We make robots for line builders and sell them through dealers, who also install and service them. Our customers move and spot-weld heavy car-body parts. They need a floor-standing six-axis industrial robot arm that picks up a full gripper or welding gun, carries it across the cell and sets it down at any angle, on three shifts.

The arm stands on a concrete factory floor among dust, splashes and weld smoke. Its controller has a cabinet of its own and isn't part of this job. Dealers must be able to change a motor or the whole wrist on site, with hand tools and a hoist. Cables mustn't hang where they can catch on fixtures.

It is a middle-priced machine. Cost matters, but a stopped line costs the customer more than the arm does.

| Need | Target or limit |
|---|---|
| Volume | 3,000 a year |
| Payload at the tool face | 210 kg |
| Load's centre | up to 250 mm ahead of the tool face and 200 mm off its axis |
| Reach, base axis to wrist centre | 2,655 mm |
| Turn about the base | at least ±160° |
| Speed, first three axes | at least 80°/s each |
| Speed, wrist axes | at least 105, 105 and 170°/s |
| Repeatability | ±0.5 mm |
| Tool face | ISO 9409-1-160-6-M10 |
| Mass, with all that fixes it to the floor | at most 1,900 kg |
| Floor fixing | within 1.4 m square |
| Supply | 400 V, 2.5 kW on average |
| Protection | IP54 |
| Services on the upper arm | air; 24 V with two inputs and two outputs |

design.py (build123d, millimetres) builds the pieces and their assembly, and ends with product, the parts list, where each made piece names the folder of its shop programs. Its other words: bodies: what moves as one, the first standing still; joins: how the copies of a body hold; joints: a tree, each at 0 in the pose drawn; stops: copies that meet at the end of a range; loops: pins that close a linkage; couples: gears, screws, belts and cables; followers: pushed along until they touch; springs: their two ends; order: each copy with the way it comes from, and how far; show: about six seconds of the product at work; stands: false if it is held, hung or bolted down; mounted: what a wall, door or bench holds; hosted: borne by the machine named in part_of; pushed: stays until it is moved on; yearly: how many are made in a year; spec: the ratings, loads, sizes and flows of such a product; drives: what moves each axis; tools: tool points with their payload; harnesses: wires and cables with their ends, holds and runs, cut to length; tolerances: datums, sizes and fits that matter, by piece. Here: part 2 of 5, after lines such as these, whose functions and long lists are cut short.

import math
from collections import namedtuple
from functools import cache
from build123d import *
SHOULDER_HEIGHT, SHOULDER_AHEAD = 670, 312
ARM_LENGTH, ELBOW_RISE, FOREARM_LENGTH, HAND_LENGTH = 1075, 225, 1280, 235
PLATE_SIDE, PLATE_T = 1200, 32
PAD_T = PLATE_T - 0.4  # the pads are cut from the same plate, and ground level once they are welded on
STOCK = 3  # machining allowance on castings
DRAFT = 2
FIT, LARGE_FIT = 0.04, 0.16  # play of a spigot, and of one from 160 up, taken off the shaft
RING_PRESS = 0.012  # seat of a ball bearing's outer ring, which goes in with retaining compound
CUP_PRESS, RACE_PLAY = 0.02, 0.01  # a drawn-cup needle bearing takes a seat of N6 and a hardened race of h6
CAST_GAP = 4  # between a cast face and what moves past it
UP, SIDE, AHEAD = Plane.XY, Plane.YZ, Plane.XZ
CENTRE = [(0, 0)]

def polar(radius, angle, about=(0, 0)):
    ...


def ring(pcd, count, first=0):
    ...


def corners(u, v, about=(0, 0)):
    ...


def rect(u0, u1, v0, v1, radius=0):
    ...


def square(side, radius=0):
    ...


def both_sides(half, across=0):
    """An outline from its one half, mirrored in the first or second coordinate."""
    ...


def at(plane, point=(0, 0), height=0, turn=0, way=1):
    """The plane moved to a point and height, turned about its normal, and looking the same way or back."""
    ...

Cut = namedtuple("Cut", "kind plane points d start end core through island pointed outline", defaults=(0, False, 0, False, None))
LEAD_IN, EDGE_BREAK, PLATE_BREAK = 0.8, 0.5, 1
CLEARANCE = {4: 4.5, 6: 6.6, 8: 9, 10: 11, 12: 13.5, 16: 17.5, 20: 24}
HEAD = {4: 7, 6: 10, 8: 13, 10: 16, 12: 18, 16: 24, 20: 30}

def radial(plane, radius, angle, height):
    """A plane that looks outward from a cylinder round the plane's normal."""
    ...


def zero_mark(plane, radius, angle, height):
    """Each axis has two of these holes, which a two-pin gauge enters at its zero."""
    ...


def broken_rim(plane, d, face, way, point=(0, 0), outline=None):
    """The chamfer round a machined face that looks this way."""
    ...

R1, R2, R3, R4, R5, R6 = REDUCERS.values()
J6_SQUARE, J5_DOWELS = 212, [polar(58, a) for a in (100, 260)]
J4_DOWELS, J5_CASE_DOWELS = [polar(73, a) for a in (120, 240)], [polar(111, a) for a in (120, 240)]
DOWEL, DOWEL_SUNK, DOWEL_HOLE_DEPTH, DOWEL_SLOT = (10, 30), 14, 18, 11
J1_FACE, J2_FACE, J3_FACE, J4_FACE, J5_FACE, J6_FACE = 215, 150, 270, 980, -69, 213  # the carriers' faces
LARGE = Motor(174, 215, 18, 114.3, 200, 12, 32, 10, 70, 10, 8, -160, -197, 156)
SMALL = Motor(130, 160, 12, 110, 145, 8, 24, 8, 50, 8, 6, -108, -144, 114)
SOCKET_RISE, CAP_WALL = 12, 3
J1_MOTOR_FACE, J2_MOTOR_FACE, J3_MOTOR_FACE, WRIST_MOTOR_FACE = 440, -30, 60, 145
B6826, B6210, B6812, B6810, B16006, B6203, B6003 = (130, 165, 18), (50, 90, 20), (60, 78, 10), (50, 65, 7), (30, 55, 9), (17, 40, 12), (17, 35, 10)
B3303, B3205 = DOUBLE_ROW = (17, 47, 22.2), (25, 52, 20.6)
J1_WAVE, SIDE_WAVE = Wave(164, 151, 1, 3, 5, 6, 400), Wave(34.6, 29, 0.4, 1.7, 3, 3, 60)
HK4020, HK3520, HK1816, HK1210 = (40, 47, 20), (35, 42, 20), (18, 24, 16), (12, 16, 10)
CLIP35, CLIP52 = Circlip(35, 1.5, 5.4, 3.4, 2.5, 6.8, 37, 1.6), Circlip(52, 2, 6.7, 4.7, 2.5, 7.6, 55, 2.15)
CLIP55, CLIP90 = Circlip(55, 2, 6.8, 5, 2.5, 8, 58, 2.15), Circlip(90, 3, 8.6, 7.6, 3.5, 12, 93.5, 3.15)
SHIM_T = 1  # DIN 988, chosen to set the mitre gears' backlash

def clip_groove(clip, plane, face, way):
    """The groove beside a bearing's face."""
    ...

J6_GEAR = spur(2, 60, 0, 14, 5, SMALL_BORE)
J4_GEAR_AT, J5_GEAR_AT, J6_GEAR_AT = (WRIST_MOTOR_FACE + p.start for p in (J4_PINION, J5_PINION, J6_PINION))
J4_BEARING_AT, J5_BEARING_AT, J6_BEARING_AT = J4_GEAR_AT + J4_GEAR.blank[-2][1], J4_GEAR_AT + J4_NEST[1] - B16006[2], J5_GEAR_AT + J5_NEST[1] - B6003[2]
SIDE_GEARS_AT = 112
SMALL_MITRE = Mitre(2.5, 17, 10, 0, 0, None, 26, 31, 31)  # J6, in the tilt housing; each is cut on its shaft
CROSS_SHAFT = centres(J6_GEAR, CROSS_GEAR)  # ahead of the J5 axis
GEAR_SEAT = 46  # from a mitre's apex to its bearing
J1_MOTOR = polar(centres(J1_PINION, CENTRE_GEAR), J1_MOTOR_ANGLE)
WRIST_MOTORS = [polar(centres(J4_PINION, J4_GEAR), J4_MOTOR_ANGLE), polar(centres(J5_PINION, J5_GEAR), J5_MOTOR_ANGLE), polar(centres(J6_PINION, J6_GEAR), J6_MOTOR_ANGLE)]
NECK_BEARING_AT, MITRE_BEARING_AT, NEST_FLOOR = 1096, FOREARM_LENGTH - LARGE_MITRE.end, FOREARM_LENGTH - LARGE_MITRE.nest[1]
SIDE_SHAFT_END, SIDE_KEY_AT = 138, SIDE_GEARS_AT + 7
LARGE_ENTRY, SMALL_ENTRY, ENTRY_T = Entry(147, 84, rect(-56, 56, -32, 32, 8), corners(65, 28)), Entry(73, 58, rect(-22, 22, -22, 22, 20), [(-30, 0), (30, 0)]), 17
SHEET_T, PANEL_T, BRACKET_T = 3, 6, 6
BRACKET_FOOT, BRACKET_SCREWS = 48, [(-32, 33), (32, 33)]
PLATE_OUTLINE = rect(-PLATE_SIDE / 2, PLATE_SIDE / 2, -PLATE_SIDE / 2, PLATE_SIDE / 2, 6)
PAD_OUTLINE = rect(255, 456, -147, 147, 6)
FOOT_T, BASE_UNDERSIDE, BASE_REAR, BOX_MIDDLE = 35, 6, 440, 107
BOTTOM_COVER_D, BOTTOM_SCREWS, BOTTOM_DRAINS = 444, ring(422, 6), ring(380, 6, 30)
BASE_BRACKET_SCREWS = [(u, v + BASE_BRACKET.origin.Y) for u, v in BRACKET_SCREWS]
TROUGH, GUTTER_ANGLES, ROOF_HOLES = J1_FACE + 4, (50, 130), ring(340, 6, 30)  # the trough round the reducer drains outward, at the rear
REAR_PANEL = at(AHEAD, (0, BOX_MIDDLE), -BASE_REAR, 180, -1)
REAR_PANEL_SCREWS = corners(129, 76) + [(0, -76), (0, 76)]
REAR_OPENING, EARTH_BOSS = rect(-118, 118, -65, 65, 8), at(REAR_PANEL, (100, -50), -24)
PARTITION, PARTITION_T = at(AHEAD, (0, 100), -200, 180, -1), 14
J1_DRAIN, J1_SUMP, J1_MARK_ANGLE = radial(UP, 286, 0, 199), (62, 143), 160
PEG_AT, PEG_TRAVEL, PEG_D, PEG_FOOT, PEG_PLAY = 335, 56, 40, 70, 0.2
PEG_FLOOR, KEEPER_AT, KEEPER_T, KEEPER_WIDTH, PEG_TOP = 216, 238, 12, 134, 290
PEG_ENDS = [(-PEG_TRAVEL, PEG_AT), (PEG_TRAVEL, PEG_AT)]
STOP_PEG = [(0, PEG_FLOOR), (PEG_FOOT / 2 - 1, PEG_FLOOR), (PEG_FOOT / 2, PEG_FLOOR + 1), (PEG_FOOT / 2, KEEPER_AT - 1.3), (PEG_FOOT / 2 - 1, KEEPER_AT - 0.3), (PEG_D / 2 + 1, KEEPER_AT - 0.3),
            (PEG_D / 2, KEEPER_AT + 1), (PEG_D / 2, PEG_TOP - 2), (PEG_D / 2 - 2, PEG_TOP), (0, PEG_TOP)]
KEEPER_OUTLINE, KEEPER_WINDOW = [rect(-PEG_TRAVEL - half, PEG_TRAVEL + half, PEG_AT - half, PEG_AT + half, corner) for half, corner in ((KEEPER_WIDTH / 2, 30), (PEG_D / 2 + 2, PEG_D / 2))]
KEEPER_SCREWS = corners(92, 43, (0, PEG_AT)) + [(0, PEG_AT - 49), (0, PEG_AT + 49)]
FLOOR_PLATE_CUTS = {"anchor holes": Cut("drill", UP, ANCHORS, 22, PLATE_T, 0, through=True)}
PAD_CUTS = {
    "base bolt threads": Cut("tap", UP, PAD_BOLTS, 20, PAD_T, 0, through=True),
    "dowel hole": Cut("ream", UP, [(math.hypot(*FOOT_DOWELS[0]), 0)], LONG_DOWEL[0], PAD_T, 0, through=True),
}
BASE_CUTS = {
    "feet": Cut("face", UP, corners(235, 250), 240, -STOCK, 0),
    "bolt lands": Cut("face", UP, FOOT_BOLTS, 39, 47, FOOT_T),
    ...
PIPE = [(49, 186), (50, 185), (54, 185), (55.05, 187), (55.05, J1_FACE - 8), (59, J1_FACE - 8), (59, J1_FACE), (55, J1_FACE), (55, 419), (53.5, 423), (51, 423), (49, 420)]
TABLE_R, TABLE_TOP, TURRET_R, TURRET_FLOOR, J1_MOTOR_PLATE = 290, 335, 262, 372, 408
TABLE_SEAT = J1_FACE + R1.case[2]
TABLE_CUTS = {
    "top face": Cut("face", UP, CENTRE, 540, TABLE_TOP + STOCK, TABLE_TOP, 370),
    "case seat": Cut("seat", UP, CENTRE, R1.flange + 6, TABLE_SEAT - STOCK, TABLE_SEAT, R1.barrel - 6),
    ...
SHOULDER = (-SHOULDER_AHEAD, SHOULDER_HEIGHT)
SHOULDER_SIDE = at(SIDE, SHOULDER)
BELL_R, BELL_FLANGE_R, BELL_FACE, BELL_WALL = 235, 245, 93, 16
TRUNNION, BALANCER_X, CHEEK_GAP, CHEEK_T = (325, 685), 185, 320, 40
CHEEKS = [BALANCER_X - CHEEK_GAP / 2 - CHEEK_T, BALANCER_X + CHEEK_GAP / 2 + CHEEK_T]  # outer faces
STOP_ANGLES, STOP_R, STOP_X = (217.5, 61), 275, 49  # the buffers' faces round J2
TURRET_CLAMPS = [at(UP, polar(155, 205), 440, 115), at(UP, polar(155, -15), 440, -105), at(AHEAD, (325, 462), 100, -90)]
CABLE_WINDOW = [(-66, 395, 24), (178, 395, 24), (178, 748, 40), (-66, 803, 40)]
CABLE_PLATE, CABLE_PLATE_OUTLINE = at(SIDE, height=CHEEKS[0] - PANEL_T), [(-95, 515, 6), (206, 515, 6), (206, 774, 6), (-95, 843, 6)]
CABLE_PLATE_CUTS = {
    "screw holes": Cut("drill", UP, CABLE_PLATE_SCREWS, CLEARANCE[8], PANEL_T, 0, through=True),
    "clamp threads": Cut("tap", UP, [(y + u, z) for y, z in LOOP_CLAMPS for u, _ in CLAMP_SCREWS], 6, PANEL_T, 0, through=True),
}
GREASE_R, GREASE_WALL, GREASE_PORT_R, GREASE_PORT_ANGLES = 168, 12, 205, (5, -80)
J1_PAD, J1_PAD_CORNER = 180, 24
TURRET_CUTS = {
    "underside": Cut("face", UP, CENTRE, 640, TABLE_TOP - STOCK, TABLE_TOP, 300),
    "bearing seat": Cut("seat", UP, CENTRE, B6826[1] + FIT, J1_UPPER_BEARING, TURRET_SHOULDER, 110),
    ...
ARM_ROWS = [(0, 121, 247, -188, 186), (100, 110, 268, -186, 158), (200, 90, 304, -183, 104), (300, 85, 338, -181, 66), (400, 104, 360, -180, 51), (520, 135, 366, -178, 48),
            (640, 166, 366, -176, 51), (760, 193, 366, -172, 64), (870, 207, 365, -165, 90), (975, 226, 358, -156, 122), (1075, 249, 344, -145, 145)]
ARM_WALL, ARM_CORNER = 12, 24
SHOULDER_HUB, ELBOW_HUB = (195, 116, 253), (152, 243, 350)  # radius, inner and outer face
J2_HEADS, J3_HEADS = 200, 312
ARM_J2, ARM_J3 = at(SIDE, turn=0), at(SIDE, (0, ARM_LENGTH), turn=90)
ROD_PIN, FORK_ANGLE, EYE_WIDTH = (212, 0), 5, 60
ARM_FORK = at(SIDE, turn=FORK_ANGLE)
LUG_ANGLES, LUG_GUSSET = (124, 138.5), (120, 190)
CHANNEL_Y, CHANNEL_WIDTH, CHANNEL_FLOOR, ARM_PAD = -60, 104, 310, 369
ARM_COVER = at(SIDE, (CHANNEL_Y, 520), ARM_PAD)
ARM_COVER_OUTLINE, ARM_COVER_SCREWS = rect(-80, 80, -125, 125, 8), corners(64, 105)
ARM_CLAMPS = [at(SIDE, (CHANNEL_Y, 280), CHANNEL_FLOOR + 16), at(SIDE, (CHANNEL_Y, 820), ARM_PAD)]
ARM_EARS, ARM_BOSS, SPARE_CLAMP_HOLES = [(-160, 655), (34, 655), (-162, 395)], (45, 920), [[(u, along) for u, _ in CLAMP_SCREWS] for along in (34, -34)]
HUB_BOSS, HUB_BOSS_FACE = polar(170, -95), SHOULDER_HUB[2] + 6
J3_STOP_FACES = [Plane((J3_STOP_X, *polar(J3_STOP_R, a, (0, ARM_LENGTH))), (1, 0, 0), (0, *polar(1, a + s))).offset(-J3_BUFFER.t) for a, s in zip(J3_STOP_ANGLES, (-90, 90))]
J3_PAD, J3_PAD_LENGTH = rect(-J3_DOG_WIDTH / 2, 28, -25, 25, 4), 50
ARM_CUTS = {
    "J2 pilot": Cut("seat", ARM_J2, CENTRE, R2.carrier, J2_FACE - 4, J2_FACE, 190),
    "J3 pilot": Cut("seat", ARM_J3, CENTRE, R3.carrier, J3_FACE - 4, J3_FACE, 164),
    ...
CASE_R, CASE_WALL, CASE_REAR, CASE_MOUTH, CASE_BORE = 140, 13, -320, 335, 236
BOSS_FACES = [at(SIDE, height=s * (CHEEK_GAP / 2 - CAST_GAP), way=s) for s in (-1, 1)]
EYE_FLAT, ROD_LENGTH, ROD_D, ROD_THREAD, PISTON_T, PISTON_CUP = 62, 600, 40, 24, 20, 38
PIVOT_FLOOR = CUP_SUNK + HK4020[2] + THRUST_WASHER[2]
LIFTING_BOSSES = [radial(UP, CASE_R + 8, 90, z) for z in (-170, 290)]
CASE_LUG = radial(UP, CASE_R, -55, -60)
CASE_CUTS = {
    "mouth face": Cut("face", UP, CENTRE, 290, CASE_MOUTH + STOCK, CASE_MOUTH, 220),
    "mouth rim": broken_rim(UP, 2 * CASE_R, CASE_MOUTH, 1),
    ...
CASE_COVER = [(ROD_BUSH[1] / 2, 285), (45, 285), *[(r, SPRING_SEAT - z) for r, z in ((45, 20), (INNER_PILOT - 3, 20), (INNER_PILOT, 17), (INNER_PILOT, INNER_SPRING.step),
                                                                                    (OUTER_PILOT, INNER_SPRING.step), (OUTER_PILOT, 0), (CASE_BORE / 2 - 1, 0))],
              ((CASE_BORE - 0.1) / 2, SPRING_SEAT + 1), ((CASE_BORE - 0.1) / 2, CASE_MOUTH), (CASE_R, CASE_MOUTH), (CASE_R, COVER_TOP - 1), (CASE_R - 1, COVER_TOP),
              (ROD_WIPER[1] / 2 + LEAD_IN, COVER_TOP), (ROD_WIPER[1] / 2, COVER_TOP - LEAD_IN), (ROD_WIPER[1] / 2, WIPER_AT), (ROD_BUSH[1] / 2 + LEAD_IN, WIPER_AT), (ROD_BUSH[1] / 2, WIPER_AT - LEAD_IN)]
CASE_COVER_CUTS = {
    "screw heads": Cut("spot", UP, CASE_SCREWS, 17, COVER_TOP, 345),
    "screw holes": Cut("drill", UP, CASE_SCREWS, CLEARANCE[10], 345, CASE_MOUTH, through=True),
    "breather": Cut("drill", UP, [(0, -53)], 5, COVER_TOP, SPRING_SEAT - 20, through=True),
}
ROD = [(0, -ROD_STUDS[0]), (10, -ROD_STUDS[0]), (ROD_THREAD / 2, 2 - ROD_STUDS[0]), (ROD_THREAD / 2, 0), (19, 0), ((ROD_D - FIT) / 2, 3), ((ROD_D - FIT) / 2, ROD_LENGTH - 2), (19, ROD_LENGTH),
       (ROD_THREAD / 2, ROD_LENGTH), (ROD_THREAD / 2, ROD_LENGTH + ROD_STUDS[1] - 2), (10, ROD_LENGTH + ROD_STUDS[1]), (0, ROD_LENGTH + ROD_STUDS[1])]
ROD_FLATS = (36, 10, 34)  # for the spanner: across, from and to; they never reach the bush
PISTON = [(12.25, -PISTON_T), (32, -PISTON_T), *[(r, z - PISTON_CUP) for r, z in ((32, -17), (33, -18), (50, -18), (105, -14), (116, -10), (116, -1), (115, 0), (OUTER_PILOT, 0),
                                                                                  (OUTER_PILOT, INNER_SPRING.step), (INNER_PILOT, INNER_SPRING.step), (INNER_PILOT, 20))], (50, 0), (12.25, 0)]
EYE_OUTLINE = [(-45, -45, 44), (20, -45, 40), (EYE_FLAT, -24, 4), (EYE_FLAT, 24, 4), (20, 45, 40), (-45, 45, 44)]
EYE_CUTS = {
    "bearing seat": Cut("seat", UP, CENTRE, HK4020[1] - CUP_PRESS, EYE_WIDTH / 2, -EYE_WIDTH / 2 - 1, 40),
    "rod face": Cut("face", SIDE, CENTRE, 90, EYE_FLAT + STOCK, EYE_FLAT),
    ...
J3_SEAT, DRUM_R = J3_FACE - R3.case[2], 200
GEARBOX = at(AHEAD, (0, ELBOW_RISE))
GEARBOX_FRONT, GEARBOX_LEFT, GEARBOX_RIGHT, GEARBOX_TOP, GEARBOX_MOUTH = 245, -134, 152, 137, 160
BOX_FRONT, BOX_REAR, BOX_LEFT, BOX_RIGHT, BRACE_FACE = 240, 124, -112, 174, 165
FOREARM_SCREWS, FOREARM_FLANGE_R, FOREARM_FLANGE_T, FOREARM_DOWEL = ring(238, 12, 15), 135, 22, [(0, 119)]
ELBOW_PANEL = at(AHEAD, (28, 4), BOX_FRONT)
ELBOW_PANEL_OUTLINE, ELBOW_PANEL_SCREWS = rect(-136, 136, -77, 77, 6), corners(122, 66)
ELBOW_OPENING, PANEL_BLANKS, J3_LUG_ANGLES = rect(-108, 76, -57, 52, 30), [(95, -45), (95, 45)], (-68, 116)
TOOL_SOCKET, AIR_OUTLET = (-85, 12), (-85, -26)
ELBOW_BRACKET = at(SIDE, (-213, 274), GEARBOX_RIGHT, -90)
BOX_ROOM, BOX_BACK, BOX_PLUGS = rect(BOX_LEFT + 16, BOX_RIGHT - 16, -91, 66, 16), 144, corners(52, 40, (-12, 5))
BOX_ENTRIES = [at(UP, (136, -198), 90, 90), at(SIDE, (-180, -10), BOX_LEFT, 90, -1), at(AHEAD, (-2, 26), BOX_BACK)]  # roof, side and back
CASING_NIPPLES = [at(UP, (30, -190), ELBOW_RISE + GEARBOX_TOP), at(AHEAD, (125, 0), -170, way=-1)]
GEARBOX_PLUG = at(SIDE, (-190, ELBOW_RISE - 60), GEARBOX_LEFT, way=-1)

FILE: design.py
CASING_CUTS = {
    "case seat": Cut("face", SIDE, CENTRE, 340, J3_SEAT + STOCK, J3_SEAT, R3.barrel - 8),
    "case seat rim": broken_rim(SIDE, 335, J3_SEAT, 1),
    "case pilot": Cut("seat", SIDE, CENTRE, R3.barrel, J3_SEAT, 170, R3.barrel - 6),
    "case threads": Cut("tap", SIDE, R3.case_holes, 12, J3_SEAT, J3_SEAT - 21),
    "stop block threads": Cut("tap", SIDE, [polar(188, a) for a in range(-105, 91, 15)], 8, J3_SEAT - 3, 171, through=True),
    "J3 motor face": Cut("pad", SIDE, CENTRE, LARGE.square + 10, J3_MOTOR_FACE - STOCK, J3_MOTOR_FACE, 108),
    "J3 motor pilot": Cut("seat", SIDE, CENTRE, LARGE.spigot, J3_MOTOR_FACE, 91, 108),
    "J3 motor threads": Cut("tap", SIDE, ring(LARGE.pcd, 4, 45), 12, J3_MOTOR_FACE, J3_MOTOR_FACE + 21),
    "forearm face": Cut("face", GEARBOX, CENTRE, 276, GEARBOX_FRONT + STOCK, GEARBOX_FRONT, 150),
    "forearm face rim": broken_rim(GEARBOX, 2 * FOREARM_FLANGE_R, GEARBOX_FRONT, 1),
    "forearm pilot": Cut("seat", GEARBOX, CENTRE, GEARBOX_MOUTH, GEARBOX_FRONT, 219, GEARBOX_MOUTH - 6),
    "forearm threads": Cut("tap", GEARBOX, FOREARM_SCREWS, 12, GEARBOX_FRONT, GEARBOX_FRONT - 18),
    "dowel hole": Cut("ream", GEARBOX, FOREARM_DOWEL, 10, GEARBOX_FRONT, GEARBOX_FRONT - 15),
    "wrist motor faces": Cut("pad", GEARBOX, WRIST_MOTORS, SMALL.square, WRIST_MOTOR_FACE - STOCK, WRIST_MOTOR_FACE, 100),
    "wrist motor pilots": Cut("seat", GEARBOX, WRIST_MOTORS, SMALL.spigot, WRIST_MOTOR_FACE, WRIST_MOTOR_FACE + 6, 96),
    "wrist motor threads": Cut("tap", GEARBOX, [polar(SMALL.pcd / 2, a, m) for m in WRIST_MOTORS for a in (45, 135, 225, 315)], 8, WRIST_MOTOR_FACE, WRIST_MOTOR_FACE + 10),
    "tooling holes": Cut("drill", AHEAD, BOX_PLUGS, 8, BOX_REAR - 2, BOX_BACK + 2, through=True),
    "plug threads": Cut("tap", AHEAD, BOX_PLUGS, 10, BOX_REAR, BOX_REAR + 14),
    "panel threads": Cut("tap", ELBOW_PANEL, ELBOW_PANEL_SCREWS, 6, 0, -14),
    **{f"entry {k} threads": Cut("tap", seat, SMALL_ENTRY.screws, 4, 0, -9) for k, seat in enumerate(BOX_ENTRIES, 1)},
    "bracket threads": Cut("tap", ELBOW_BRACKET, BRACKET_SCREWS, 6, 0, -14, through=True),
    "gearbox grease inlet": Cut("tap", CASING_NIPPLES[0], CENTRE, 6, 0, -14, through=True),
    "gearbox grease outlet": Cut("tap", GEARBOX_PLUG, CENTRE, 10, 0, -12, through=True),
    "J3 grease inlet": Cut("tap", CASING_NIPPLES[1], CENTRE, 6, 0, -10),
    "J3 grease way": Cut("drill", CASING_NIPPLES[1], CENTRE, 5, 0, -38, through=True),
    "equipment threads": Cut("tap", SIDE, [(-190, ELBOW_RISE + z) for z in (30, 80)], 6, GEARBOX_LEFT, GEARBOX_LEFT + 6),
    "brace thread": Cut("tap", SIDE, [(-148, 234)], 8, BRACE_FACE, BRACE_FACE - 10),
    "box side threads": Cut("tap", SIDE, [(-228, 72), (-204, 72)], 6, BOX_RIGHT, BOX_RIGHT - 9),
    "J3 zero mark": zero_mark(SIDE, DRUM_R, 22.5, 186),
}
FOREARM_ROOT, FOREARM_TIP, TUBE_R, TUBE_WALL = 233, J4_FACE - R4.case[2], 70, 14
FOREARM_LAND, FOREARM_COLLAR, FOREARM_TIP_R, WASHER_T = GEARBOX_FRONT + FOREARM_FLANGE_T, 208, 120, 2.5
FOREARM_SEAL, FOREARM_SEAL_AT = (70, 90, 10), 846
FOREARM_PLUG = at(AHEAD, (0, 877), -FOREARM_TIP_R, way=-1)
FOREARM_BORE = [(93, FOREARM_TIP + STOCK), (92, 866, 8), (82, 856, 8), (42, 856), (42, 842), (66, 840, 8), (TUBE_R - TUBE_WALL, 780, 50),
                (TUBE_R - TUBE_WALL, 300, 20), (40, 272, 6), (40, FOREARM_ROOT - STOCK)]
FOREARM_PADS = [at(AHEAD, (0, n), -78, way=-1) for n in (400, 610)]
FOREARM_CUTS = {
    "spigot end": Cut("face", UP, CENTRE, 176, FOREARM_ROOT - STOCK, FOREARM_ROOT, 70),
    "root face": Cut("face", UP, CENTRE, 280, FOREARM_ROOT - STOCK, GEARBOX_FRONT, GEARBOX_MOUTH - LARGE_FIT),
    "root rim": broken_rim(UP, 2 * FOREARM_FLANGE_R, GEARBOX_FRONT, -1),
    "bearing seat": Cut("seat", UP, CENTRE, B6210[1] - RING_PRESS, FOREARM_ROOT, J4_BEARING_AT + B6210[2], 80),
    "circlip groove": clip_groove(CLIP90, UP, J4_BEARING_AT, -1),
    "screw land": Cut("cove", UP, CENTRE, 280, FOREARM_LAND + STOCK + 1, FOREARM_LAND, FOREARM_COLLAR),
    "collar rim": broken_rim(UP, FOREARM_COLLAR, FOREARM_LAND + STOCK, 1),
    "land rim": broken_rim(UP, 2 * FOREARM_FLANGE_R, FOREARM_LAND, 1),
    "screw holes": Cut("drill", UP, FOREARM_SCREWS, CLEARANCE[12], GEARBOX_FRONT, FOREARM_LAND, through=True),
    "dowel hole": Cut("ream", UP, FOREARM_DOWEL, 10, GEARBOX_FRONT, FOREARM_LAND, through=True),
    "tip face": Cut("face", UP, CENTRE, 250, FOREARM_TIP + STOCK, FOREARM_TIP, 180),
    "tip rim": broken_rim(UP, 2 * FOREARM_TIP_R, FOREARM_TIP, 1),
    "case pilot": Cut("seat", UP, CENTRE, R4.barrel, FOREARM_TIP, FOREARM_TIP - 25, R4.barrel - 16),
    "seal seat": Cut("seat", UP, CENTRE, FOREARM_SEAL[1], FOREARM_SEAL_AT + FOREARM_SEAL[2], FOREARM_SEAL_AT, 84),
    "case threads": Cut("tap", UP, R4.case_holes, 10, FOREARM_TIP, FOREARM_TIP - 34),
    "grease outlet": Cut("tap", FOREARM_PLUG, CENTRE, 10, 0, -13),
    "grease way": Cut("drill", FOREARM_PLUG, CENTRE, 5, 0, -29, through=True),
    "J4 zero mark": zero_mark(UP, FOREARM_TIP_R, 90, FOREARM_TIP - 9),
    **{f"pad {k} threads": Cut("tap", pad, [(-16, 0), (16, 0)], 8, 0, -12) for k, pad in enumerate(FOREARM_PADS, 1)},
}

# ---------------------------------------------------------------- wrist
WRIST_BACK = J4_FACE - FOREARM_LENGTH
WRIST_FLANGE_R, WRIST_FLANGE_T, WRIST_CORE, NECK_R, HEAD_R = 102, 28, 80, 53, 70
J4_TURN = 30  # where the J4 carrier's bolt groups stand
WRIST_FLANGE, LAND_STOCK, HEAD_SLOT = at(AHEAD, height=WRIST_BACK, turn=J4_TURN), 2, 22
WRIST_PADS = [radial(AHEAD, WRIST_FLANGE_R + 3, a, WRIST_BACK + 15) for a in (0, 180)]
NECK_BORE = B6210[1] + FIT
WRIST_BORE = [(42.5, -30), (42.5, -GEAR_SEAT), (NECK_BORE / 2, -GEAR_SEAT), (NECK_BORE / 2, WRIST_BACK + 2), (NECK_BORE / 2 + 1, WRIST_BACK), (R4.carrier / 2, WRIST_BACK),
              (R4.carrier / 2, WRIST_BACK - 3 + LEAD_IN), (R4.carrier / 2 + LEAD_IN, WRIST_BACK - 3)]
# Spacers from stock tube, ground to length
Spacer = namedtuple("Spacer", "d wall length")
BEARING_SPACER = Spacer(89, 4, MITRE_BEARING_AT - NECK_BEARING_AT - B6210[2])
NECK_CLIP_AT = NECK_BEARING_AT - BEARING_SPACER.length  # a second spacer brings the groove into the thick flange
GEAR_SLEEVE, THRUST_RING = Spacer(21.3, 2, SIDE_GEARS_AT - GEAR_SEAT - B3303[2]), Spacer(21.3, 2, J6_BEARING_AT - J6_GEAR_AT - J6_GEAR.end)
SIDE_SEAL, SIDE_SEAL_AT, JOURNAL_BEARING_AT, JOURNAL_END = (60, 80, 8), 72, 81, 93  # where the side case turns on the wrist body
JOURNAL = [((B6812[0] - FIT) / 2, SIDE_SEAL_AT - 2), ((B6812[0] - FIT) / 2, JOURNAL_END - 1.5), ((B6812[0] - FIT) / 2 - 1.5, JOURNAL_END)]
WRIST_BODY_CUTS = {
    "carrier face": Cut("face", SIDE, CENTRE, 150, J5_FACE - STOCK, J5_FACE, 70),
    "wheel bearing seat": Cut("seat", SIDE, CENTRE, B6210[1] - RING_PRESS, J5_FACE, -GEAR_SEAT, 84),
    "idler bearing seat": Cut("seat", SIDE, CENTRE, B3303[1] - RING_PRESS, GEAR_SEAT, GEAR_SEAT + B3303[2], 36),
    "carrier threads": Cut("tap", SIDE, R5.carrier_holes, R5.carrier_screw, J5_FACE, J5_FACE + 25),
    "dowel holes": Cut("ream", SIDE, J5_DOWELS, 10, J5_FACE, J5_FACE + 15),
    "journal end": Cut("face", SIDE, CENTRE, 80, JOURNAL_END + STOCK, JOURNAL_END, 30),
    "journal": Cut("face", SIDE, CENTRE, 100, JOURNAL_END, JOURNAL[0][1], 2 * JOURNAL[0][0]),
    "circlip groove": clip_groove(CLIP90, AHEAD, NECK_CLIP_AT - FOREARM_LENGTH, -1),
    "flange rim": broken_rim(AHEAD, 2 * WRIST_FLANGE_R, WRIST_BORE[-1][1], -1),
    "J4 screw holes": Cut("drill", WRIST_FLANGE, R4.carrier_holes, CLEARANCE[10], 0, WRIST_FLANGE_T + LAND_STOCK, through=True),
    "J4 screw lands": Cut("spot", WRIST_FLANGE, R4.carrier_holes, HEAD[10] + 1, WRIST_FLANGE_T + LAND_STOCK + 1, WRIST_FLANGE_T),
    "J4 dowel holes": Cut("ream", WRIST_FLANGE, J4_DOWELS, DOWEL[0], 0, DOWEL_SUNK + 1),
    **{f"pad {k} threads": Cut("tap", pad, [(0, -18), (0, 18)], 6, 0, -10) for k, pad in enumerate(WRIST_PADS, 1)},
    "J4 zero mark": zero_mark(AHEAD, WRIST_FLANGE_R, 90, WRIST_BACK + 12),
    "J5 zero mark": zero_mark(SIDE, HEAD_R - 1, 60, -20),
}
J5_SEAT, J5_COVER_AT, J6_SEAT = J5_FACE - R5.case[1], J5_FACE - R5.case[2], J6_FACE - R6.case[2]
SIDE_CASE_AT, SIDE_COVER_AT, SIDE_COVER_TOP, SIDE_SPIGOT = 70, 124, 143, 58
TILT_FLANGE_AT, INPUT_BOSS_D, INPUT_BOSS_END, INPUT_BEARING_AT = 143, 62, 167, CROSS_SHAFT + SMALL_MITRE.end + SHIM_T
CIRCLIP_AT = INPUT_BEARING_AT + B3205[2]
CROSS = [(-CROSS_SHAFT, 0)]
SIDE_OUTLINE = both_sides([(-168, -66, 20), (25, -74, 40), (85, -45, 20)], 1)
SIDE_CASE_SCREWS = both_sides([(-130, 36), (-110, 46)], 1)
SIDE_COVER_SCREWS = both_sides([(-155, 53), (-60, 60), (72, 33)], 1)
J6_SEAT_D, J6_SEAT_SIDES = R6.flange + 4, (J6_SQUARE - 2.4, J6_SQUARE)
TILT_CUTS = {
    "J5 case seat": Cut("face", SIDE, CENTRE, 256, J5_SEAT - STOCK, J5_SEAT, 186),
    "J5 case seat rim": broken_rim(SIDE, R5.flange + 2, J5_SEAT, -1),
    "J5 case pilot": Cut("seat", SIDE, CENTRE, R5.barrel, J5_SEAT, -75, R5.barrel - 6),
    "J5 case threads": Cut("tap", SIDE, R5.case_holes, 10, J5_SEAT, J5_SEAT + 22),
    "dowel holes": Cut("ream", SIDE, J5_CASE_DOWELS, DOWEL[0], J5_SEAT, J5_SEAT + DOWEL_SUNK + 1),
    "side case lands": Cut("spot", SIDE, SIDE_CASE_SCREWS, 22, SIDE_CASE_AT + STOCK, SIDE_CASE_AT),
    "side case pilot": Cut("seat", SIDE, CROSS, SIDE_SPIGOT, SIDE_CASE_AT, GEAR_SEAT - 1, 50),
    "side case threads": Cut("tap", SIDE, SIDE_CASE_SCREWS, 8, SIDE_CASE_AT, SIDE_CASE_AT - 16),
    "J6 case seat": Cut("face", AHEAD, CENTRE, 276, J6_SEAT + STOCK, J6_SEAT, 180),
    "J6 seat corners": broken_rim(AHEAD, J6_SEAT_D, J6_SEAT, 1),
    "J6 seat sides": broken_rim(AHEAD, J6_SQUARE, J6_SEAT, 1, outline=rect(*[sign * side / 2 for side in J6_SEAT_SIDES for sign in (-1, 1)], 10)),
    "J6 case pilot": Cut("seat", AHEAD, CENTRE, R6.barrel, J6_SEAT, J6_SEAT - 7, R6.barrel - 6, island=R6.carrier),
    "input boss": Cut("face", AHEAD, CENTRE, 70, INPUT_BOSS_END + STOCK, INPUT_BOSS_END, 30),
    "input bearing seat": Cut("seat", AHEAD, CENTRE, B3205[1] - RING_PRESS, INPUT_BOSS_END, INPUT_BEARING_AT, 40),
    "mitre gear way": Cut("spot", AHEAD, CENTRE, 46, INPUT_BEARING_AT, 112),
    "circlip groove": clip_groove(CLIP52, AHEAD, CIRCLIP_AT, 1),
    "J6 case threads": Cut("tap", AHEAD, R6.case_holes, 8, J6_SEAT, TILT_FLANGE_AT, through=True),
    "tooling holes": Cut("drill", SIDE, [polar(111, a) for a in (-90, 0, 90)], 8, J5_SEAT, -76, through=True),
    "J5 zero mark": zero_mark(SIDE, R5.flange / 2 + 1, 60, -98),
    "J6 zero mark": zero_mark(AHEAD, 64, 90, 128),
}
SIDE_CASE_CUTS = {
    "cover face": Cut("face", SIDE, [(-40, 0)], 294, SIDE_COVER_AT + STOCK, SIDE_COVER_AT),
    "shaft ways": Cut("spot", SIDE, CENTRE + CROSS, 36, 103, 64),
    "screw heads": Cut("spot", SIDE, SIDE_CASE_SCREWS, 14, 111, 98),
    "screw holes": Cut("drill", SIDE, SIDE_CASE_SCREWS, CLEARANCE[8], 98, SIDE_CASE_AT - STOCK, through=True),
    "spigot end": Cut("face", SIDE, CROSS, 70, GEAR_SEAT - STOCK, GEAR_SEAT, 30),
    "spigot": Cut("face", SIDE, CROSS, 124, GEAR_SEAT, SIDE_CASE_AT, SIDE_SPIGOT - FIT),
    "cross bearing seat": Cut("seat", SIDE, CROSS, B3303[1] - RING_PRESS, GEAR_SEAT, GEAR_SEAT + B3303[2], 36),
    "seal seat": Cut("seat", SIDE, CENTRE, SIDE_SEAL[1], SIDE_SEAL_AT, SIDE_SEAL_AT + SIDE_SEAL[2], 68),
    "journal bearing seat": Cut("seat", SIDE, CENTRE, B6812[1] - RING_PRESS, SIDE_SEAL_AT + SIDE_SEAL[2], JOURNAL_BEARING_AT + B6812[2], 68),
    "cover threads": Cut("tap", SIDE, SIDE_COVER_SCREWS, 6, SIDE_COVER_AT, SIDE_COVER_AT - 13.5),
}
SIDE_PLUG, SIDE_CROWN = (-140, 0), 153
SIDE_COVER_CUTS = {
    "joint face": Cut("face", SIDE, [(-40, 0)], 300, SIDE_COVER_AT - STOCK, SIDE_COVER_AT),
    "bearing seats": Cut("seat", SIDE, CENTRE + CROSS, B6003[1] + FIT / 2, 128, SIDE_SHAFT_END + SIDE_WAVE.fitted),
    "screw holes": Cut("drill", SIDE, SIDE_COVER_SCREWS, CLEARANCE[6], SIDE_COVER_AT, SIDE_COVER_TOP, through=True),
    "grease inlet": Cut("tap", SIDE, [SIDE_PLUG], 10, 128, SIDE_COVER_TOP, through=True),
    "equipment threads": Cut("tap", SIDE, [(0, -26), (0, 26)], 8, SIDE_CROWN, SIDE_CROWN - 12),
    "dimples": Cut("drill", SIDE, [(-60, z) for z in range(-36, 37, 18)], 4, SIDE_COVER_TOP, SIDE_COVER_TOP - 2),
    "screw heads": Cut("spot", SIDE, SIDE_COVER_SCREWS, 11, SIDE_COVER_TOP, SIDE_COVER_TOP - 6),
}
J5_COVER_T, J5_BOSS, J5_LAND, J5_WASHER_T = 28, (17, 40), 16, 2
J5_COVER_CUTS = {
    "joint face": Cut("face", UP, CENTRE, 256, -STOCK, 0, 186),
    "case pilot": Cut("seat", UP, CENTRE, R5.barrel, 0, 12, R5.barrel - 12),
    "screw holes": Cut("drill", UP, R5.case_holes, CLEARANCE[10], J5_COVER_T, -STOCK, through=True),
    "screw heads": Cut("spot", UP, R5.case_holes, 21, J5_COVER_T, J5_LAND),
    "input bearing seat": Cut("seat", UP, CENTRE, HK1210[1] - CUP_PRESS, J5_BOSS[0], J5_BOSS[0] + HK1210[2]),
    "grease outlet": Cut("tap", UP, CENTRE, 10, J5_BOSS[1], J5_BOSS[0] + HK1210[2], through=True),
}
# Tool face to ISO 9409-1-160-6-M10.
FLANGE_T = HAND_LENGTH - J6_FACE
TOOL_FLANGE = [(20, 0), (R6.carrier / 2, 0), (R6.carrier / 2, -1.5), (R6.carrier / 2 + 0.5, -2), (99, -2), (100, -1), (100, FLANGE_T - 1), (99, FLANGE_T), (50.5, FLANGE_T),
               (50, FLANGE_T - 0.5), (50, FLANGE_T - 8), (21, FLANGE_T - 8), (20, FLANGE_T - 9)]
FLANGE_PLUGS = ring(80, 2)
TOOL_FLANGE_CUTS = {
    "tool threads": Cut("tap", UP, ring(160, 6), 10, FLANGE_T, FLANGE_T - 15),
    "tool dowel holes": Cut("ream", UP, ring(160, 2, 90), 10, FLANGE_T, FLANGE_T - 12),
    "grease ports": Cut("tap", UP, FLANGE_PLUGS, 10, FLANGE_T - 8, 0, through=True),
    "carrier threads": Cut("tap", UP, R6.carrier_holes, R6.carrier_screw, 0, 14.5),
    "J6 zero mark": zero_mark(UP, 100, 90, FLANGE_T / 2),
}

# ---------------------------------------------------------------- panels and caps
# Heavy-duty bulkhead housings: size 24B for the motors and brakes, 10B for the encoders and the tool.
Socket = namedtuple("Socket", "at flange screws body")
MAIN_SOCKET, SIGNAL_SOCKET = SOCKETS = Socket((-46, 34), 140, 130, 110), Socket((-69, -30), 93, 83, 63)
BATTERY, AIR_INLET = (76, 14), (4, -32)
SOCKET_SCREWS, BATTERY_SCREWS = [p for s in SOCKETS for p in corners(s.screws / 2, 16, s.at)], corners(30, 43, BATTERY)
REAR_PANEL_OUTLINE = rect(-140, 140, -87, 87, 8)
REAR_PANEL_WINDOWS = [rect(u - a, u + a, v - b, v + b, 2) for (u, v), a, b in [*[(s.at, s.body / 2 + 1, 17.5) for s in SOCKETS], (BATTERY, 37, 37)]]
REAR_PANEL_CUTS = {
    "screw holes": Cut("drill", UP, REAR_PANEL_SCREWS, CLEARANCE[6], PANEL_T, 0, through=True),
    "socket and battery threads": Cut("tap", UP, SOCKET_SCREWS + BATTERY_SCREWS, 4, PANEL_T, 0, through=True),
    "air inlet thread": Cut("tap", UP, [AIR_INLET], 14, PANEL_T, 0, through=True),
}
ELBOW_PANEL_CUTS = {
    "screw holes": Cut("drill", UP, ELBOW_PANEL_SCREWS, CLEARANCE[6], PANEL_T, 0, through=True),
    "tool socket thread": Cut("tap", UP, [TOOL_SOCKET], 22, PANEL_T, 0, through=True),
    "air outlet thread": Cut("tap", UP, [AIR_OUTLET], 14, PANEL_T, 0, through=True),
    "spare threads": Cut("tap", UP, PANEL_BLANKS, 4, PANEL_T, 0, through=True),
}
# Encoder caps: across the flats of the flange and of the skirt, and the crown's outside and inside.
Cap = namedtuple("Cap", "flange skirt outside inside")
CAP_INSIDE_R, CAP_OUTSIDE_R = CAP_WALL / 2, 1.5 * CAP_WALL
LARGE_CAP = Cap(168, 144, [(80, 19.5), (41, 37, 4), (38, 60, 6), (0, 60)], [(80, 16.3), (38.2, 35, 7), (35.4, 57, 3), (0, 57)])
SMALL_CAP = Cap(126, 102, [(57, 25), (40, 36, 3), (38, 58, 6), (0, 58)], [(57, 21.4), (37.1, 34.3, 6), (35.3, 55, 3), (0, 55)])


# ================================================================ features
def fillet_points(points):
    """For each corner (u, v, radius): the corner itself, or the start, middle and end of its arc."""
    out = []
    for before, here, after in zip(points[-1:] + points[:-1], points, points[1:] + points[:1]):
        corner, radius = Vector(*here[:2]), here[2] if len(here) > 2 else 0
        if not radius:
            out.append([corner])
            continue
        a, b = (Vector(*before[:2]) - corner).normalized(), (Vector(*after[:2]) - corner).normalized()
        half = math.acos(a.dot(b)) / 2
        out.append([corner + a * (radius / math.tan(half)), corner + (a + b).normalized() * (radius / math.sin(half) - radius), corner + b * (radius / math.tan(half))])
    return out


def outline(points):
    """A sketch face through the points, with their corner radii."""
    bends = fillet_points(points)
    with BuildSketch() as sketch:
        with BuildLine():
            for here, after in zip(bends, bends[1:] + bends[:1]):
                if len(here) == 3:
                    ThreePointArc(*here)
                Line(here[-1], after[0])
        make_face()
    return sketch.face()


def slot_outline(first, second, width):
    """A sketch face with round ends about two points."""
    with BuildSketch() as sketch:
        SlotCenterPoint((Vector(first) + Vector(second)) / 2, second, width)
    return sketch.face()


def turned(profile, plane=UP):
    """A profile (radius, height, corner radius) revolved about the plane's normal."""
    with BuildPart() as part:
        revolve(Plane(plane.origin, plane.x_dir, -plane.y_dir) * outline(profile), Axis(plane.origin, plane.z_dir))
    return part.part


def slab(sketch, plane, start, end, draft=0, edge=0, first_edge=0):
    """A sketch extruded from start to end, with draft, and with its last and first edges rounded."""
    face = outline(sketch) if isinstance(sketch, list) else sketch
    way = plane.z_dir * (1 if end > start else -1)
    with BuildPart() as part:
        face = plane.offset(start) * face
        extrude(face if face.normal_at().dot(way) > 0 else -face, abs(end - start), taper=draft)
        for radius, index in ((edge, -1), (first_edge, 0)):
            if radius:
                fillet(part.faces().sort_by(Axis(plane.origin, way))[index].outer_wire().edges(), radius)
    return part.part


def parted(sketch, low, parting, high):
    """An outline with draft both ways from a mould's parting."""
    return slab(sketch, UP, parting, low, DRAFT) + slab(sketch, UP, parting, high, DRAFT)


def peg(plane, d, start, end, point=(0, 0)):
    """A boss or pocket that narrows by the draft toward its end."""
    return turned([(0, start), (d / 2 + abs(end - start) * math.tan(math.radians(DRAFT)), start), (d / 2, end), (0, end)], at(plane, point))


def disc(plane, d, start, end, bore=0, point=(0, 0)):
    return turned(rect(bore / 2, d / 2, start, end), at(plane, point))


def remove(*solids):
    add(list(solids), mode=Mode.SUBTRACT)


def holes(plane, points, d, start, end, core=0):
    tool = disc(UP, d, start, end, core)
    remove(*[at(plane, p).location * tool for p in points])


def cut_rooms(cut):
    """What a cut takes away, at each of its points."""
    r, lead = cut.d / 2, math.copysign(LEAD_IN, cut.end - cut.start)
    seat = [(cut.island / 2, cut.start), (r + LEAD_IN, cut.start), (r, cut.start + lead), (r, cut.end), (cut.island / 2, cut.end)]
    if cut.kind == "slot":
        return [slab(slot_outline(*cut.points, cut.d), cut.plane, cut.start, cut.end)]
    if cut.kind == "pad":
        room = slab(rect(-r, r, -r, r, 10), UP, cut.start, cut.end)
    elif cut.kind == "cove":
        room = turned([(cut.core / 2, cut.start), (cut.core / 2, cut.end, STOCK), (r, cut.end), (r, cut.start)])
    elif cut.kind == "rim":
        reach, foot = r + 2 * EDGE_BREAK, cut.start + 3 * (cut.end - cut.start)
        if cut.outline:
            rim = Face(outline(cut.outline).wire().offset_2d(2 * EDGE_BREAK))
            room = slab(rim, UP, foot, cut.start) - slab(rim, UP, foot, cut.start, 45)
        else:
            room = turned([(r - EDGE_BREAK, cut.start), (reach, cut.start), (reach, foot)])
    elif cut.pointed:
        room = turned([(0, cut.start), (r, cut.start), (r, cut.end), (0, cut.end + math.copysign(0.6 * r, lead))])
    else:
        room = turned(seat if cut.kind == "seat" else rect(cut.core / 2, r, cut.start, cut.end))
    return [at(cut.plane, p).location * room for p in cut.points]


def machine(cuts):
    """Cuts the listed faces, seats and holes into the part being built."""
    for kinds in (("face", "cove", "pad", "slot"), ("seat", "spot", "groove", "rim"), ("drill", "tap", "ream")):
        rooms = [room for cut in cuts.values() if cut.kind in kinds for room in cut_rooms(cut)]
        if rooms:
            remove(*rooms)


def finished(blank, cuts):
    with BuildPart() as part:
        add(blank)
        machine(cuts)
    return part.part


def hexagon(across_flats):
    return ring(across_flats / math.cos(math.pi / 6), 6)


def octagon(across_flats):
    return ring(across_flats / math.cos(math.pi / 8), 8, 22.5)


# ================================================================ floor plate and base
def make_floor_plate():
    with BuildPart() as plate:
        extrude(outline(PLATE_OUTLINE), PLATE_T)
        chamfer(plate.edges().group_by(Axis.Z)[-1], PLATE_BREAK)
        machine(FLOOR_PLATE_CUTS)
    return plate.part


def make_base_pad():
    with BuildPart() as pad:
        extrude(outline(PAD_OUTLINE), PAD_T)
        chamfer(pad.edges().group_by(Axis.Z)[-1], PLATE_BREAK)
        machine(PAD_CUTS)
    return pad.part

@cache
def base_casting():
    foot = [(185, -320, 15), (205, -340, 10), (282, -340, 6), (305, -317, 6), (305, 282, 6), (282, 305, 6)]
    with BuildPart() as base:
        add(slab(both_sides(foot), UP, -STOCK, 46, edge=5))
        remove(slab(rect(-168, 168, -400, 400), UP, -STOCK, BASE_UNDERSIDE), slab(rect(-400, 400, -168, 168), UP, -STOCK, BASE_UNDERSIDE))
        holes(UP, corners(265, 275), 182, FOOT_T + 2, 47)  # hollows for the bolts
        add(turned([(0, BASE_UNDERSIDE), (304, BASE_UNDERSIDE), (304, FOOT_T + 1), (289, 54, 24), (285, 224, 8), (244, 232, 6), (242, 250, 4), (198, 250, 4), (196, J1_FACE + 4, 4), (0, J1_FACE + 4)]))
        # stepped ledges between the feet
        add(slab([(-319, 20), (-319, 151, 4), (-309, 153, 3), (-309, 186, 5), (0, 186), (0, 20)], SIDE, -155, 155, edge=2.5, first_edge=2.5))
        add(slab(both_sides([(303, 20), (303, 151, 4), (296, 153, 3), (296, 186, 5)]), AHEAD, -140, 140, edge=2.5, first_edge=2.5))
        add(slab(rect(-140, 140, -87, 87, 10), REAR_PANEL, -230, 0))  # connector box
        add([slab(KEEPER_OUTLINE, UP, 180, KEEPER_AT + STOCK), slab(rect(-120, 120, 230, PEG_AT), UP, 180, 218)])  # boss of the J1 stop, and its root in the wall
        hollow = turned([(0, -STOCK), (200, -STOCK), (200, 24), (272, 24, 10), (268, 205, 12), (215, 212, 10), (190, 179, 10), (52, 179), (52, 260), (0, 260)])
        gutters = [at(UP, turn=a) for a in GUTTER_ANGLES]
        remove(hollow - [slab(rect(180, 280, -22, 22), gutter, TROUGH - 20, TROUGH) for gutter in gutters] - slab(rect(-140, 140, -80, 120), PARTITION, -PARTITION_T, 100))
        remove(*[slab(rect(186, 300, -8, 8, 6), gutter, TROUGH - 2, 260) for gutter in gutters])
        remove(slab(rect(-137, 137, -296, 0, 15), UP, 25, 165, edge=10), slab(rect(-280, 280, -122, 122, 15), UP, 25, 164, edge=10))
        remove(slab(REAR_OPENING, REAR_PANEL, PARTITION.origin.Y - BASE_REAR, 0), slab(LARGE_ENTRY.window, PARTITION, -PARTITION_T, 0))
        remove(slab(rect(-100, 100, 214, 384, 20), UP, 160, 200, edge=8))  # cores out the stop's boss
        add(slab(rect(-20, 18, -18, 18, 8), J1_DRAIN, -106, -8))  # rib round the drain way
        remove(slab(rect(*J1_SUMP, -8, 8, 4), UP, J1_DRAIN.origin.Z - 7, TROUGH), slab(slot_outline(*PEG_ENDS, PEG_FOOT - 2 * STOCK), UP, PEG_FLOOR + STOCK, KEEPER_AT + STOCK))
        add(slab(rect(-14, 24, -22, 14, 6), EARTH_BOSS, -24, 0))
        remove(slab(rect(-26, 26, -10, 76, 4), AHEAD, 308, 330))  # seat of the locating block
    return base.part


def make_base():
    return finished(base_casting(), BASE_CUTS)


def make_stop_peg():
    return turned(STOP_PEG)


def make_stop_keeper():
    with BuildPart() as keeper:
        extrude(outline(KEEPER_OUTLINE), KEEPER_T)
        extrude(outline(KEEPER_WINDOW), KEEPER_T, mode=Mode.SUBTRACT)
        holes(UP, KEEPER_SCREWS, CLEARANCE[10], 0, KEEPER_T)
    return keeper.part


def make_bottom_cover():
    with BuildPart() as cover:
        with BuildSketch():
            Circle(BOTTOM_COVER_D / 2)
            with Locations(*BOTTOM_SCREWS, *BASE_BRACKET_SCREWS, *BOTTOM_DRAINS):
                Circle(CLEARANCE[6] / 2, mode=Mode.SUBTRACT)
        extrude(amount=SHEET_T)
    return cover.part


def make_cable_pipe():
    return turned(PIPE)


# ================================================================ table and turret
def table_casting():
    bore, parting, top = R1.barrel / 2 - STOCK, TABLE_SEAT - STOCK, TABLE_TOP + STOCK
    sector = [(0, -20), polar(400, -123), polar(400, -57)]
    with BuildPart() as table:
        add(turned([(bore - 1, parting), (227, parting), (228, 274), (TABLE_R - 0.3, 274, 3), (TABLE_R, parting), (TABLE_R - 1, 300, 5), (TURRET_R + 1, 300, 5), (TURRET_R - 1, top), (bore + 1, top)]))
        # thicker rim and dog at the front
        add(turned([(250, 278), (251, 264), (TABLE_R + 1, 264), (TABLE_R + 2, parting), (TABLE_R + 1, 285), (250, 285)]) & parted(sector, 260, parting, 290))
        add(parted(both_sides([(18, -388, 6), (27, -300, 30), (48, -270)]), 265, parting, 290))
    return table.part


def make_table():
    return finished(table_casting(), TABLE_CUTS)


def bell(wall, face, leg):
    """The shoulder's dome on its leg, whose motor side leans in toward the top."""
    rim = [(205, 25), (BELL_R - wall - 2, face)] if wall else [(BELL_R, 34, 70), (BELL_R, face)]
    with BuildPart() as part:
        add(slab(leg, SIDE, face, -160))
        lean = Plane((-54 + wall, 0, SHOULDER_HEIGHT), z_dir=(1, 0, -0.19))
        split(bisect_by=lean)
        if not wall:
            fillet([e for e in part.faces().filter_by(lean).edges() if e.bounding_box().max.Z > 420], 22)
        add(turned([(0, wall - 58), (152 - wall / 2, wall - 58, 12), *rim, (0, face)], SHOULDER_SIDE))
    return part.part


def cheek(front):
    """A wall that carries a balancer trunnion; front: its outline toward the shoulder."""
    y, z = TRUNNION
    return [(245, 345), (245, 490, 40), (y + 78, z + 5, 55), (y + 5, z + 72, 55), *front]


def grease_pockets(wall=0):
    return [slab(rect(150, GREASE_PORT_R + 9 + wall, -9 - wall, 9 + wall, 8), at(SHOULDER_SIDE, turn=a), 38 - wall, 52 + wall) for a in GREASE_PORT_ANGLES]


@cache
def turret_casting():
    under = TABLE_TOP - STOCK
    with BuildPart() as chamber:
        add(bell(BELL_WALL, 52, [(-426, 604), (-404, 462), (-285, 356), (-200, 356), (-170, 402), (-116, 402), (-116, 604)]))
        add(slab([(-522, 480, 6), (-350, 402), (-350, 470), (-455, 534)], SIDE, 28, 51))
        remove(turned([(0, -120), (146, -120), (145, -16), (GREASE_R + GREASE_WALL, 10), (GREASE_R + GREASE_WALL, 60), (0, 60)], SHOULDER_SIDE), *grease_pockets(GREASE_WALL))
    with BuildPart() as turret:
        add(turned([(0, under), (TURRET_R, under), (TURRET_R - 1, TURRET_FLOOR, 5), (180, TURRET_FLOOR, 8), (174, 400, 10), (104, 400, 5), (100, 420, 5), (0, 420)]))
        add(slab([(100, -215), (230, -125, 30), (CHEEKS[1] - 5, -125), (CHEEKS[1] - 5, 245), (60, 245)], UP, 340, TURRET_FLOOR))
        add(slab(cheek([(-100, 545, 12), (-100, 345)]), SIDE, CHEEKS[1] - CHEEK_T, CHEEKS[1], edge=6))
        add([slab(rect(y, y + 80, 338, 378, 4), SIDE, CHEEKS[1] - 30, CHEEKS[1] + 5, edge=3) for y in (-127, 167)])  # pads for the fork pockets
        add(slab(cheek([(-270, 895, 10), (-112, 590), (-108, 345)]), SIDE, CHEEKS[0], CHEEKS[0] + CHEEK_T, edge=6, first_edge=6))
        add(slab(rect(70, 150, 500, 540, 8), SIDE, CHEEKS[1] - 5, CHEEKS[1] + 5, edge=2))  # equipment pad
        remove(slab([(-60, 405, 15), (205, 405, 15), (205, 505, 30), (262, 640, 20), (215, 668, 20), (-60, 525, 15)], SIDE, CHEEKS[1] - CHEEK_T - 1, CHEEKS[1] - 24, edge=6))
        add(slab([(180, 360), (180, 448, 10), (CHEEKS[1] - 30, 448), (CHEEKS[1] - 30, 360)], AHEAD, -223, -245))  # rear rib
        remove(slab(CABLE_WINDOW, SIDE, -40, 40) - disc(UP, 400, 380, 420))
        add(bell(0, BELL_FACE - 3, [(-445, 620, 30), (-420, 452, 60), (-292, under), (-100, under), (-100, 620, 30)]))
        add(turned([(0, 58), (BELL_FLANGE_R, 58, 6), (BELL_FLANGE_R, BELL_FACE, 3), (0, BELL_FACE)], SHOULDER_SIDE))
        # blocks for the two J2 buffers
        front, rear = STOP_ANGLES
        add(slab([polar(195, front, SHOULDER), (*polar(308, front, SHOULDER), 4), (-536, 458, 10), (-335, 378)], SIDE, 8, 89, edge=3, first_edge=3))
        add(slab([polar(225, rear, SHOULDER), (*polar(303, rear, SHOULDER), 4), (*polar(300, rear - 5, SHOULDER), 8), polar(225, rear - 12, SHOULDER)], SIDE, 20, 76))
        add(slab(square(J1_PAD, J1_PAD_CORNER), at(UP, J1_MOTOR), 360, J1_MOTOR_FACE + STOCK))
        add([slab(rect(-50, 50, -17, 17, 8), seat, -70, 0) for seat in TURRET_CLAMPS[:2]])
        add(slab(rect(305, 350, 360, 536, 5), AHEAD, 72, 100))
        remove(chamber.part, disc(SHOULDER_SIDE, R2.barrel - 2 * STOCK, 40, 100), disc(SHOULDER_SIDE, 108, -40, 10))
        remove(turned([(0, 0), (147, 0), (GREASE_R, 15), (GREASE_R, 52), (0, 52)], SHOULDER_SIDE), *grease_pockets())
        remove(disc(AHEAD, 30, 360, 440, point=(-40, 450)), disc(AHEAD, 50, 95, 125, point=(-45, 480)))  # core openings
        remove(turned([(0, -130), (131, -130), (127, J2_MOTOR_FACE - STOCK, 4), (0, J2_MOTOR_FACE - STOCK)], SHOULDER_SIDE))
        remove(turned([(0, under), (157, under), (155, 380, 6), (58, 380), (58, 421), (0, 421)]), disc(UP, 108, under, 450, point=J1_MOTOR))
        remove(disc(UP, 130, under, J1_MOTOR_PLATE, point=J1_MOTOR))
        remove(slab(rect(-68, 68, -68, 68, 20), at(UP, J1_MOTOR), 362, J1_MOTOR_PLATE, edge=8) & disc(UP, 480, 350, 420))
        holes(SIDE, [TRUNNION], 32, CHEEKS[0], CHEEKS[1])
    return turret.part


@cache
def make_turret():
    return finished(turret_casting(), TURRET_CUTS)


def make_cable_plate():
    with BuildPart() as plate:
        extrude(outline(CABLE_PLATE_OUTLINE), PANEL_T)
        chamfer(plate.faces().filter_by(Plane.XY).edges(), EDGE_BREAK)
        machine(CABLE_PLATE_CUTS)
    return plate.part


# ================================================================ lower arm
def arm_body(wall=0):
    with BuildPart() as body:
        loft([Pos(0, 0, z) * outline(rect(x0 + wall, x1 - wall, y0 + wall, y1 - wall, ARM_CORNER - wall)) for z, x0, x1, y0, y1 in ARM_ROWS])
    return body.part


def channel(wall=0):
    """The cable channel in the arm's outer face."""
    floor, half = CHANNEL_FLOOR - wall, CHANNEL_WIDTH / 2 + 1.8 * wall
    return slab([(floor, 190), (floor, 660 + wall, 150), (ARM_PAD + 1 - wall, 790 + wall), (400, 790 + wall), (400, 190)], AHEAD, -CHANNEL_Y - half, -CHANNEL_Y + half)


@cache
def arm_casting():
    (r2, in2, out2), (r3, in3, out3) = SHOULDER_HUB, ELBOW_HUB
    clear2, clear3 = 2 * BELL_FLANGE_R + 10, 2 * DRUM_R + 30
    with BuildPart() as room:
        add(arm_body(ARM_WALL))
        remove(disc(ARM_J2, clear2 + 2 * ARM_WALL, 0, in2 + ARM_WALL + 2), disc(ARM_J3, clear3 + 2 * ARM_WALL, 100, in3 + ARM_WALL + 2))
        remove(turned([(0, 0), (184, 0), (184, 400), (0, 400)], ARM_J2), disc(ARM_J3, 2 * r3 - 6, 100, 400), channel(ARM_WALL))
        remove(slab(rect(-52, 52, -18, 18, 8), ARM_CLAMPS[1], -24, 0), disc(SIDE, 40, 200, 400, point=ARM_BOSS))
    with BuildPart() as arm:
        add(arm_body())
        back, front = LUG_ANGLES
        add(slab([polar(240, front), (*polar(322, front), 6), (*polar(316, back), 6), polar(240, back)], SIDE, 32, 128, edge=5, first_edge=5))  # stop lug
        add(slab([polar(225, front), (*polar(318, front - 0.5), 6), (-172, 310)], SIDE, *LUG_GUSSET, edge=5))
        remove(disc(ARM_J2, clear2, 0, in2), disc(ARM_J3, clear3, 100, in3))
        add(turned([(0, in2), (r2, in2, 3), (r2 - 3, out2, 10), (0, out2)], ARM_J2))
        add(turned([(0, in3), (r3, in3, 3), (r3 - 3, out3, 10), (0, out3)], ARM_J3))
        add([slab(J3_PAD, face, -J3_PAD_LENGTH, 0, first_edge=3) for face in J3_STOP_FACES])  # pads for the two J3 buffers
        add(slab([(120, -140), (ROD_PIN[0] + 57, -36, 55), (ROD_PIN[0] + 57, 36, 55), (120, 120)], ARM_FORK, in2, out2, edge=6))  # fork for the balancer's rod
        add(slab(rect(-88, 86, -133, 133, 12), ARM_COVER, -30, 0, edge=3))
        remove(channel())
        add([slab(rect(-54, 54, -18, 18, 5), seat, -22, 0) for seat in ARM_CLAMPS])
        add([slab(rect(-11, 11, -20, 20, 4), at(seat, (math.copysign(42, u), v)), -21, 0) for seat, spare in zip(ARM_CLAMPS, SPARE_CLAMP_HOLES) for u, v in spare])
        add([peg(SIDE, 30, ARM_PAD - 14, ARM_PAD, p) for p in ARM_EARS] + [peg(SIDE, 34, ARM_PAD - 14, ARM_PAD - 2, ARM_BOSS), peg(SIDE, 20, out2 - 2, HUB_BOSS_FACE, HUB_BOSS)])
        remove(room.part)
        hollow = turned([(0, 100), (169, 100), (168, 170, 6), (147, 170, 6), (146, J2_FACE - 4), (98, J2_FACE - 4), (94, J2_HEADS - 16, 8), (0, J2_HEADS - 16)], ARM_J2)
        remove(hollow - slab(both_sides([polar(130, 32), polar(300, 32)], 1), ARM_FORK, J2_FACE - 4, 180))
        remove(turned([(0, 230), (126, 230), (125, J3_FACE - 4), (85, J3_FACE - 4), (82, J3_HEADS - 16, 6), (0, J3_HEADS - 16)], ARM_J3))
        remove(turned([(0, J2_HEADS + 8), (100, J2_HEADS + 8, 4), (104, J2_HEADS + STOCK), (141, J2_HEADS + STOCK, 6), (156, 380), (0, 380)], ARM_J2))
        remove(turned([(0, J3_HEADS + 8), (87, J3_HEADS + 8, 4), (91, J3_HEADS + STOCK), (123, J3_HEADS + STOCK, 5), (134, 380), (0, 380)], ARM_J3))
        remove(slab(rect(160, 320, -150, 150), ARM_FORK, BALANCER_X - EYE_WIDTH / 2 - CAST_GAP, BALANCER_X + EYE_WIDTH / 2 + CAST_GAP))
        holes(ARM_FORK, [ROD_PIN], 32, 100, 300)
        holes(SIDE, [polar(292, sum(LUG_ANGLES) / 2)], 30, 20, 140)  # cores out the lug
        holes(SIDE, [(CHANNEL_Y, 440), (CHANNEL_Y, 600)], 64, CHANNEL_FLOOR - 20, CHANNEL_FLOOR + 1)  # core openings
    return arm.part


def make_lower_arm():
    return finished(arm_casting(), ARM_CUTS)


def make_arm_cover():
    with BuildPart() as cover:
        extrude(outline(ARM_COVER_OUTLINE), SHEET_T)
        holes(UP, ARM_COVER_SCREWS, CLEARANCE[6], 0, SHEET_T)
    return cover.part


# ================================================================ balancer
def case_skin():
    with BuildPart() as skin:
        add(turned([(0, CASE_REAR), (84, CASE_REAR, 4), (90, CASE_REAR + 10, 4), (CASE_R, CASE_REAR + 14, 32), (CASE_R, CASE_MOUTH + STOCK - 1), (0, CASE_MOUTH + STOCK + 3)]))
        add([turned([(0, STOCK), (42, STOCK - 1), (50, -30), (0, -30)], face) for face in BOSS_FACES])
        add([peg(boss, 34, -14, 0) for boss in LIFTING_BOSSES])
        add(slab(rect(-16, 16, -14, 14, 9), CASE_LUG, -4, 24, 10))  # lug on the underside
    return skin.part


def case_room():
    r = CASE_R - CASE_WALL
    room = turned([(0, CASE_REAR + 18), (r, CASE_REAR + 27, 22), (r, CASE_MOUTH - 55, 10), (CASE_BORE / 2 - STOCK, CASE_MOUTH - 35, 10), (CASE_BORE / 2 - STOCK, CASE_MOUTH + 20), (0, CASE_MOUTH + 20)])
    return room - [disc(face, 70, -PIVOT_FLOOR - 9, 0) for face in BOSS_FACES]


def make_balancer_case():
    with BuildPart() as case:
        add(case_skin())
        remove(case_room())
        machine(CASE_CUTS)
    return case.part


def make_balancer_cover():
    return finished(turned(CASE_COVER), CASE_COVER_CUTS)


def make_balancer_rod():
    across, start, end = ROD_FLATS
    with BuildPart() as rod:
        add(turned(ROD))
        remove(*[slab(rect(across / 2, ROD_D, -ROD_D, ROD_D), at(UP, turn=a), start, end) for a in (0, 180)])
    return rod.part


def make_spring_plate():
    return turned(PISTON)


def eye_casting():
    with BuildPart() as eye:
        add(parted([(u + STOCK * (u == EYE_FLAT), v, r) for u, v, r in EYE_OUTLINE], -EYE_WIDTH / 2, 0, EYE_WIDTH / 2))
        remove(peg(UP, 40, EYE_WIDTH / 2, 0), peg(UP, 40, -EYE_WIDTH / 2, 0))
    return eye.part


def make_rod_eye():
    return finished(eye_casting(), EYE_CUTS)
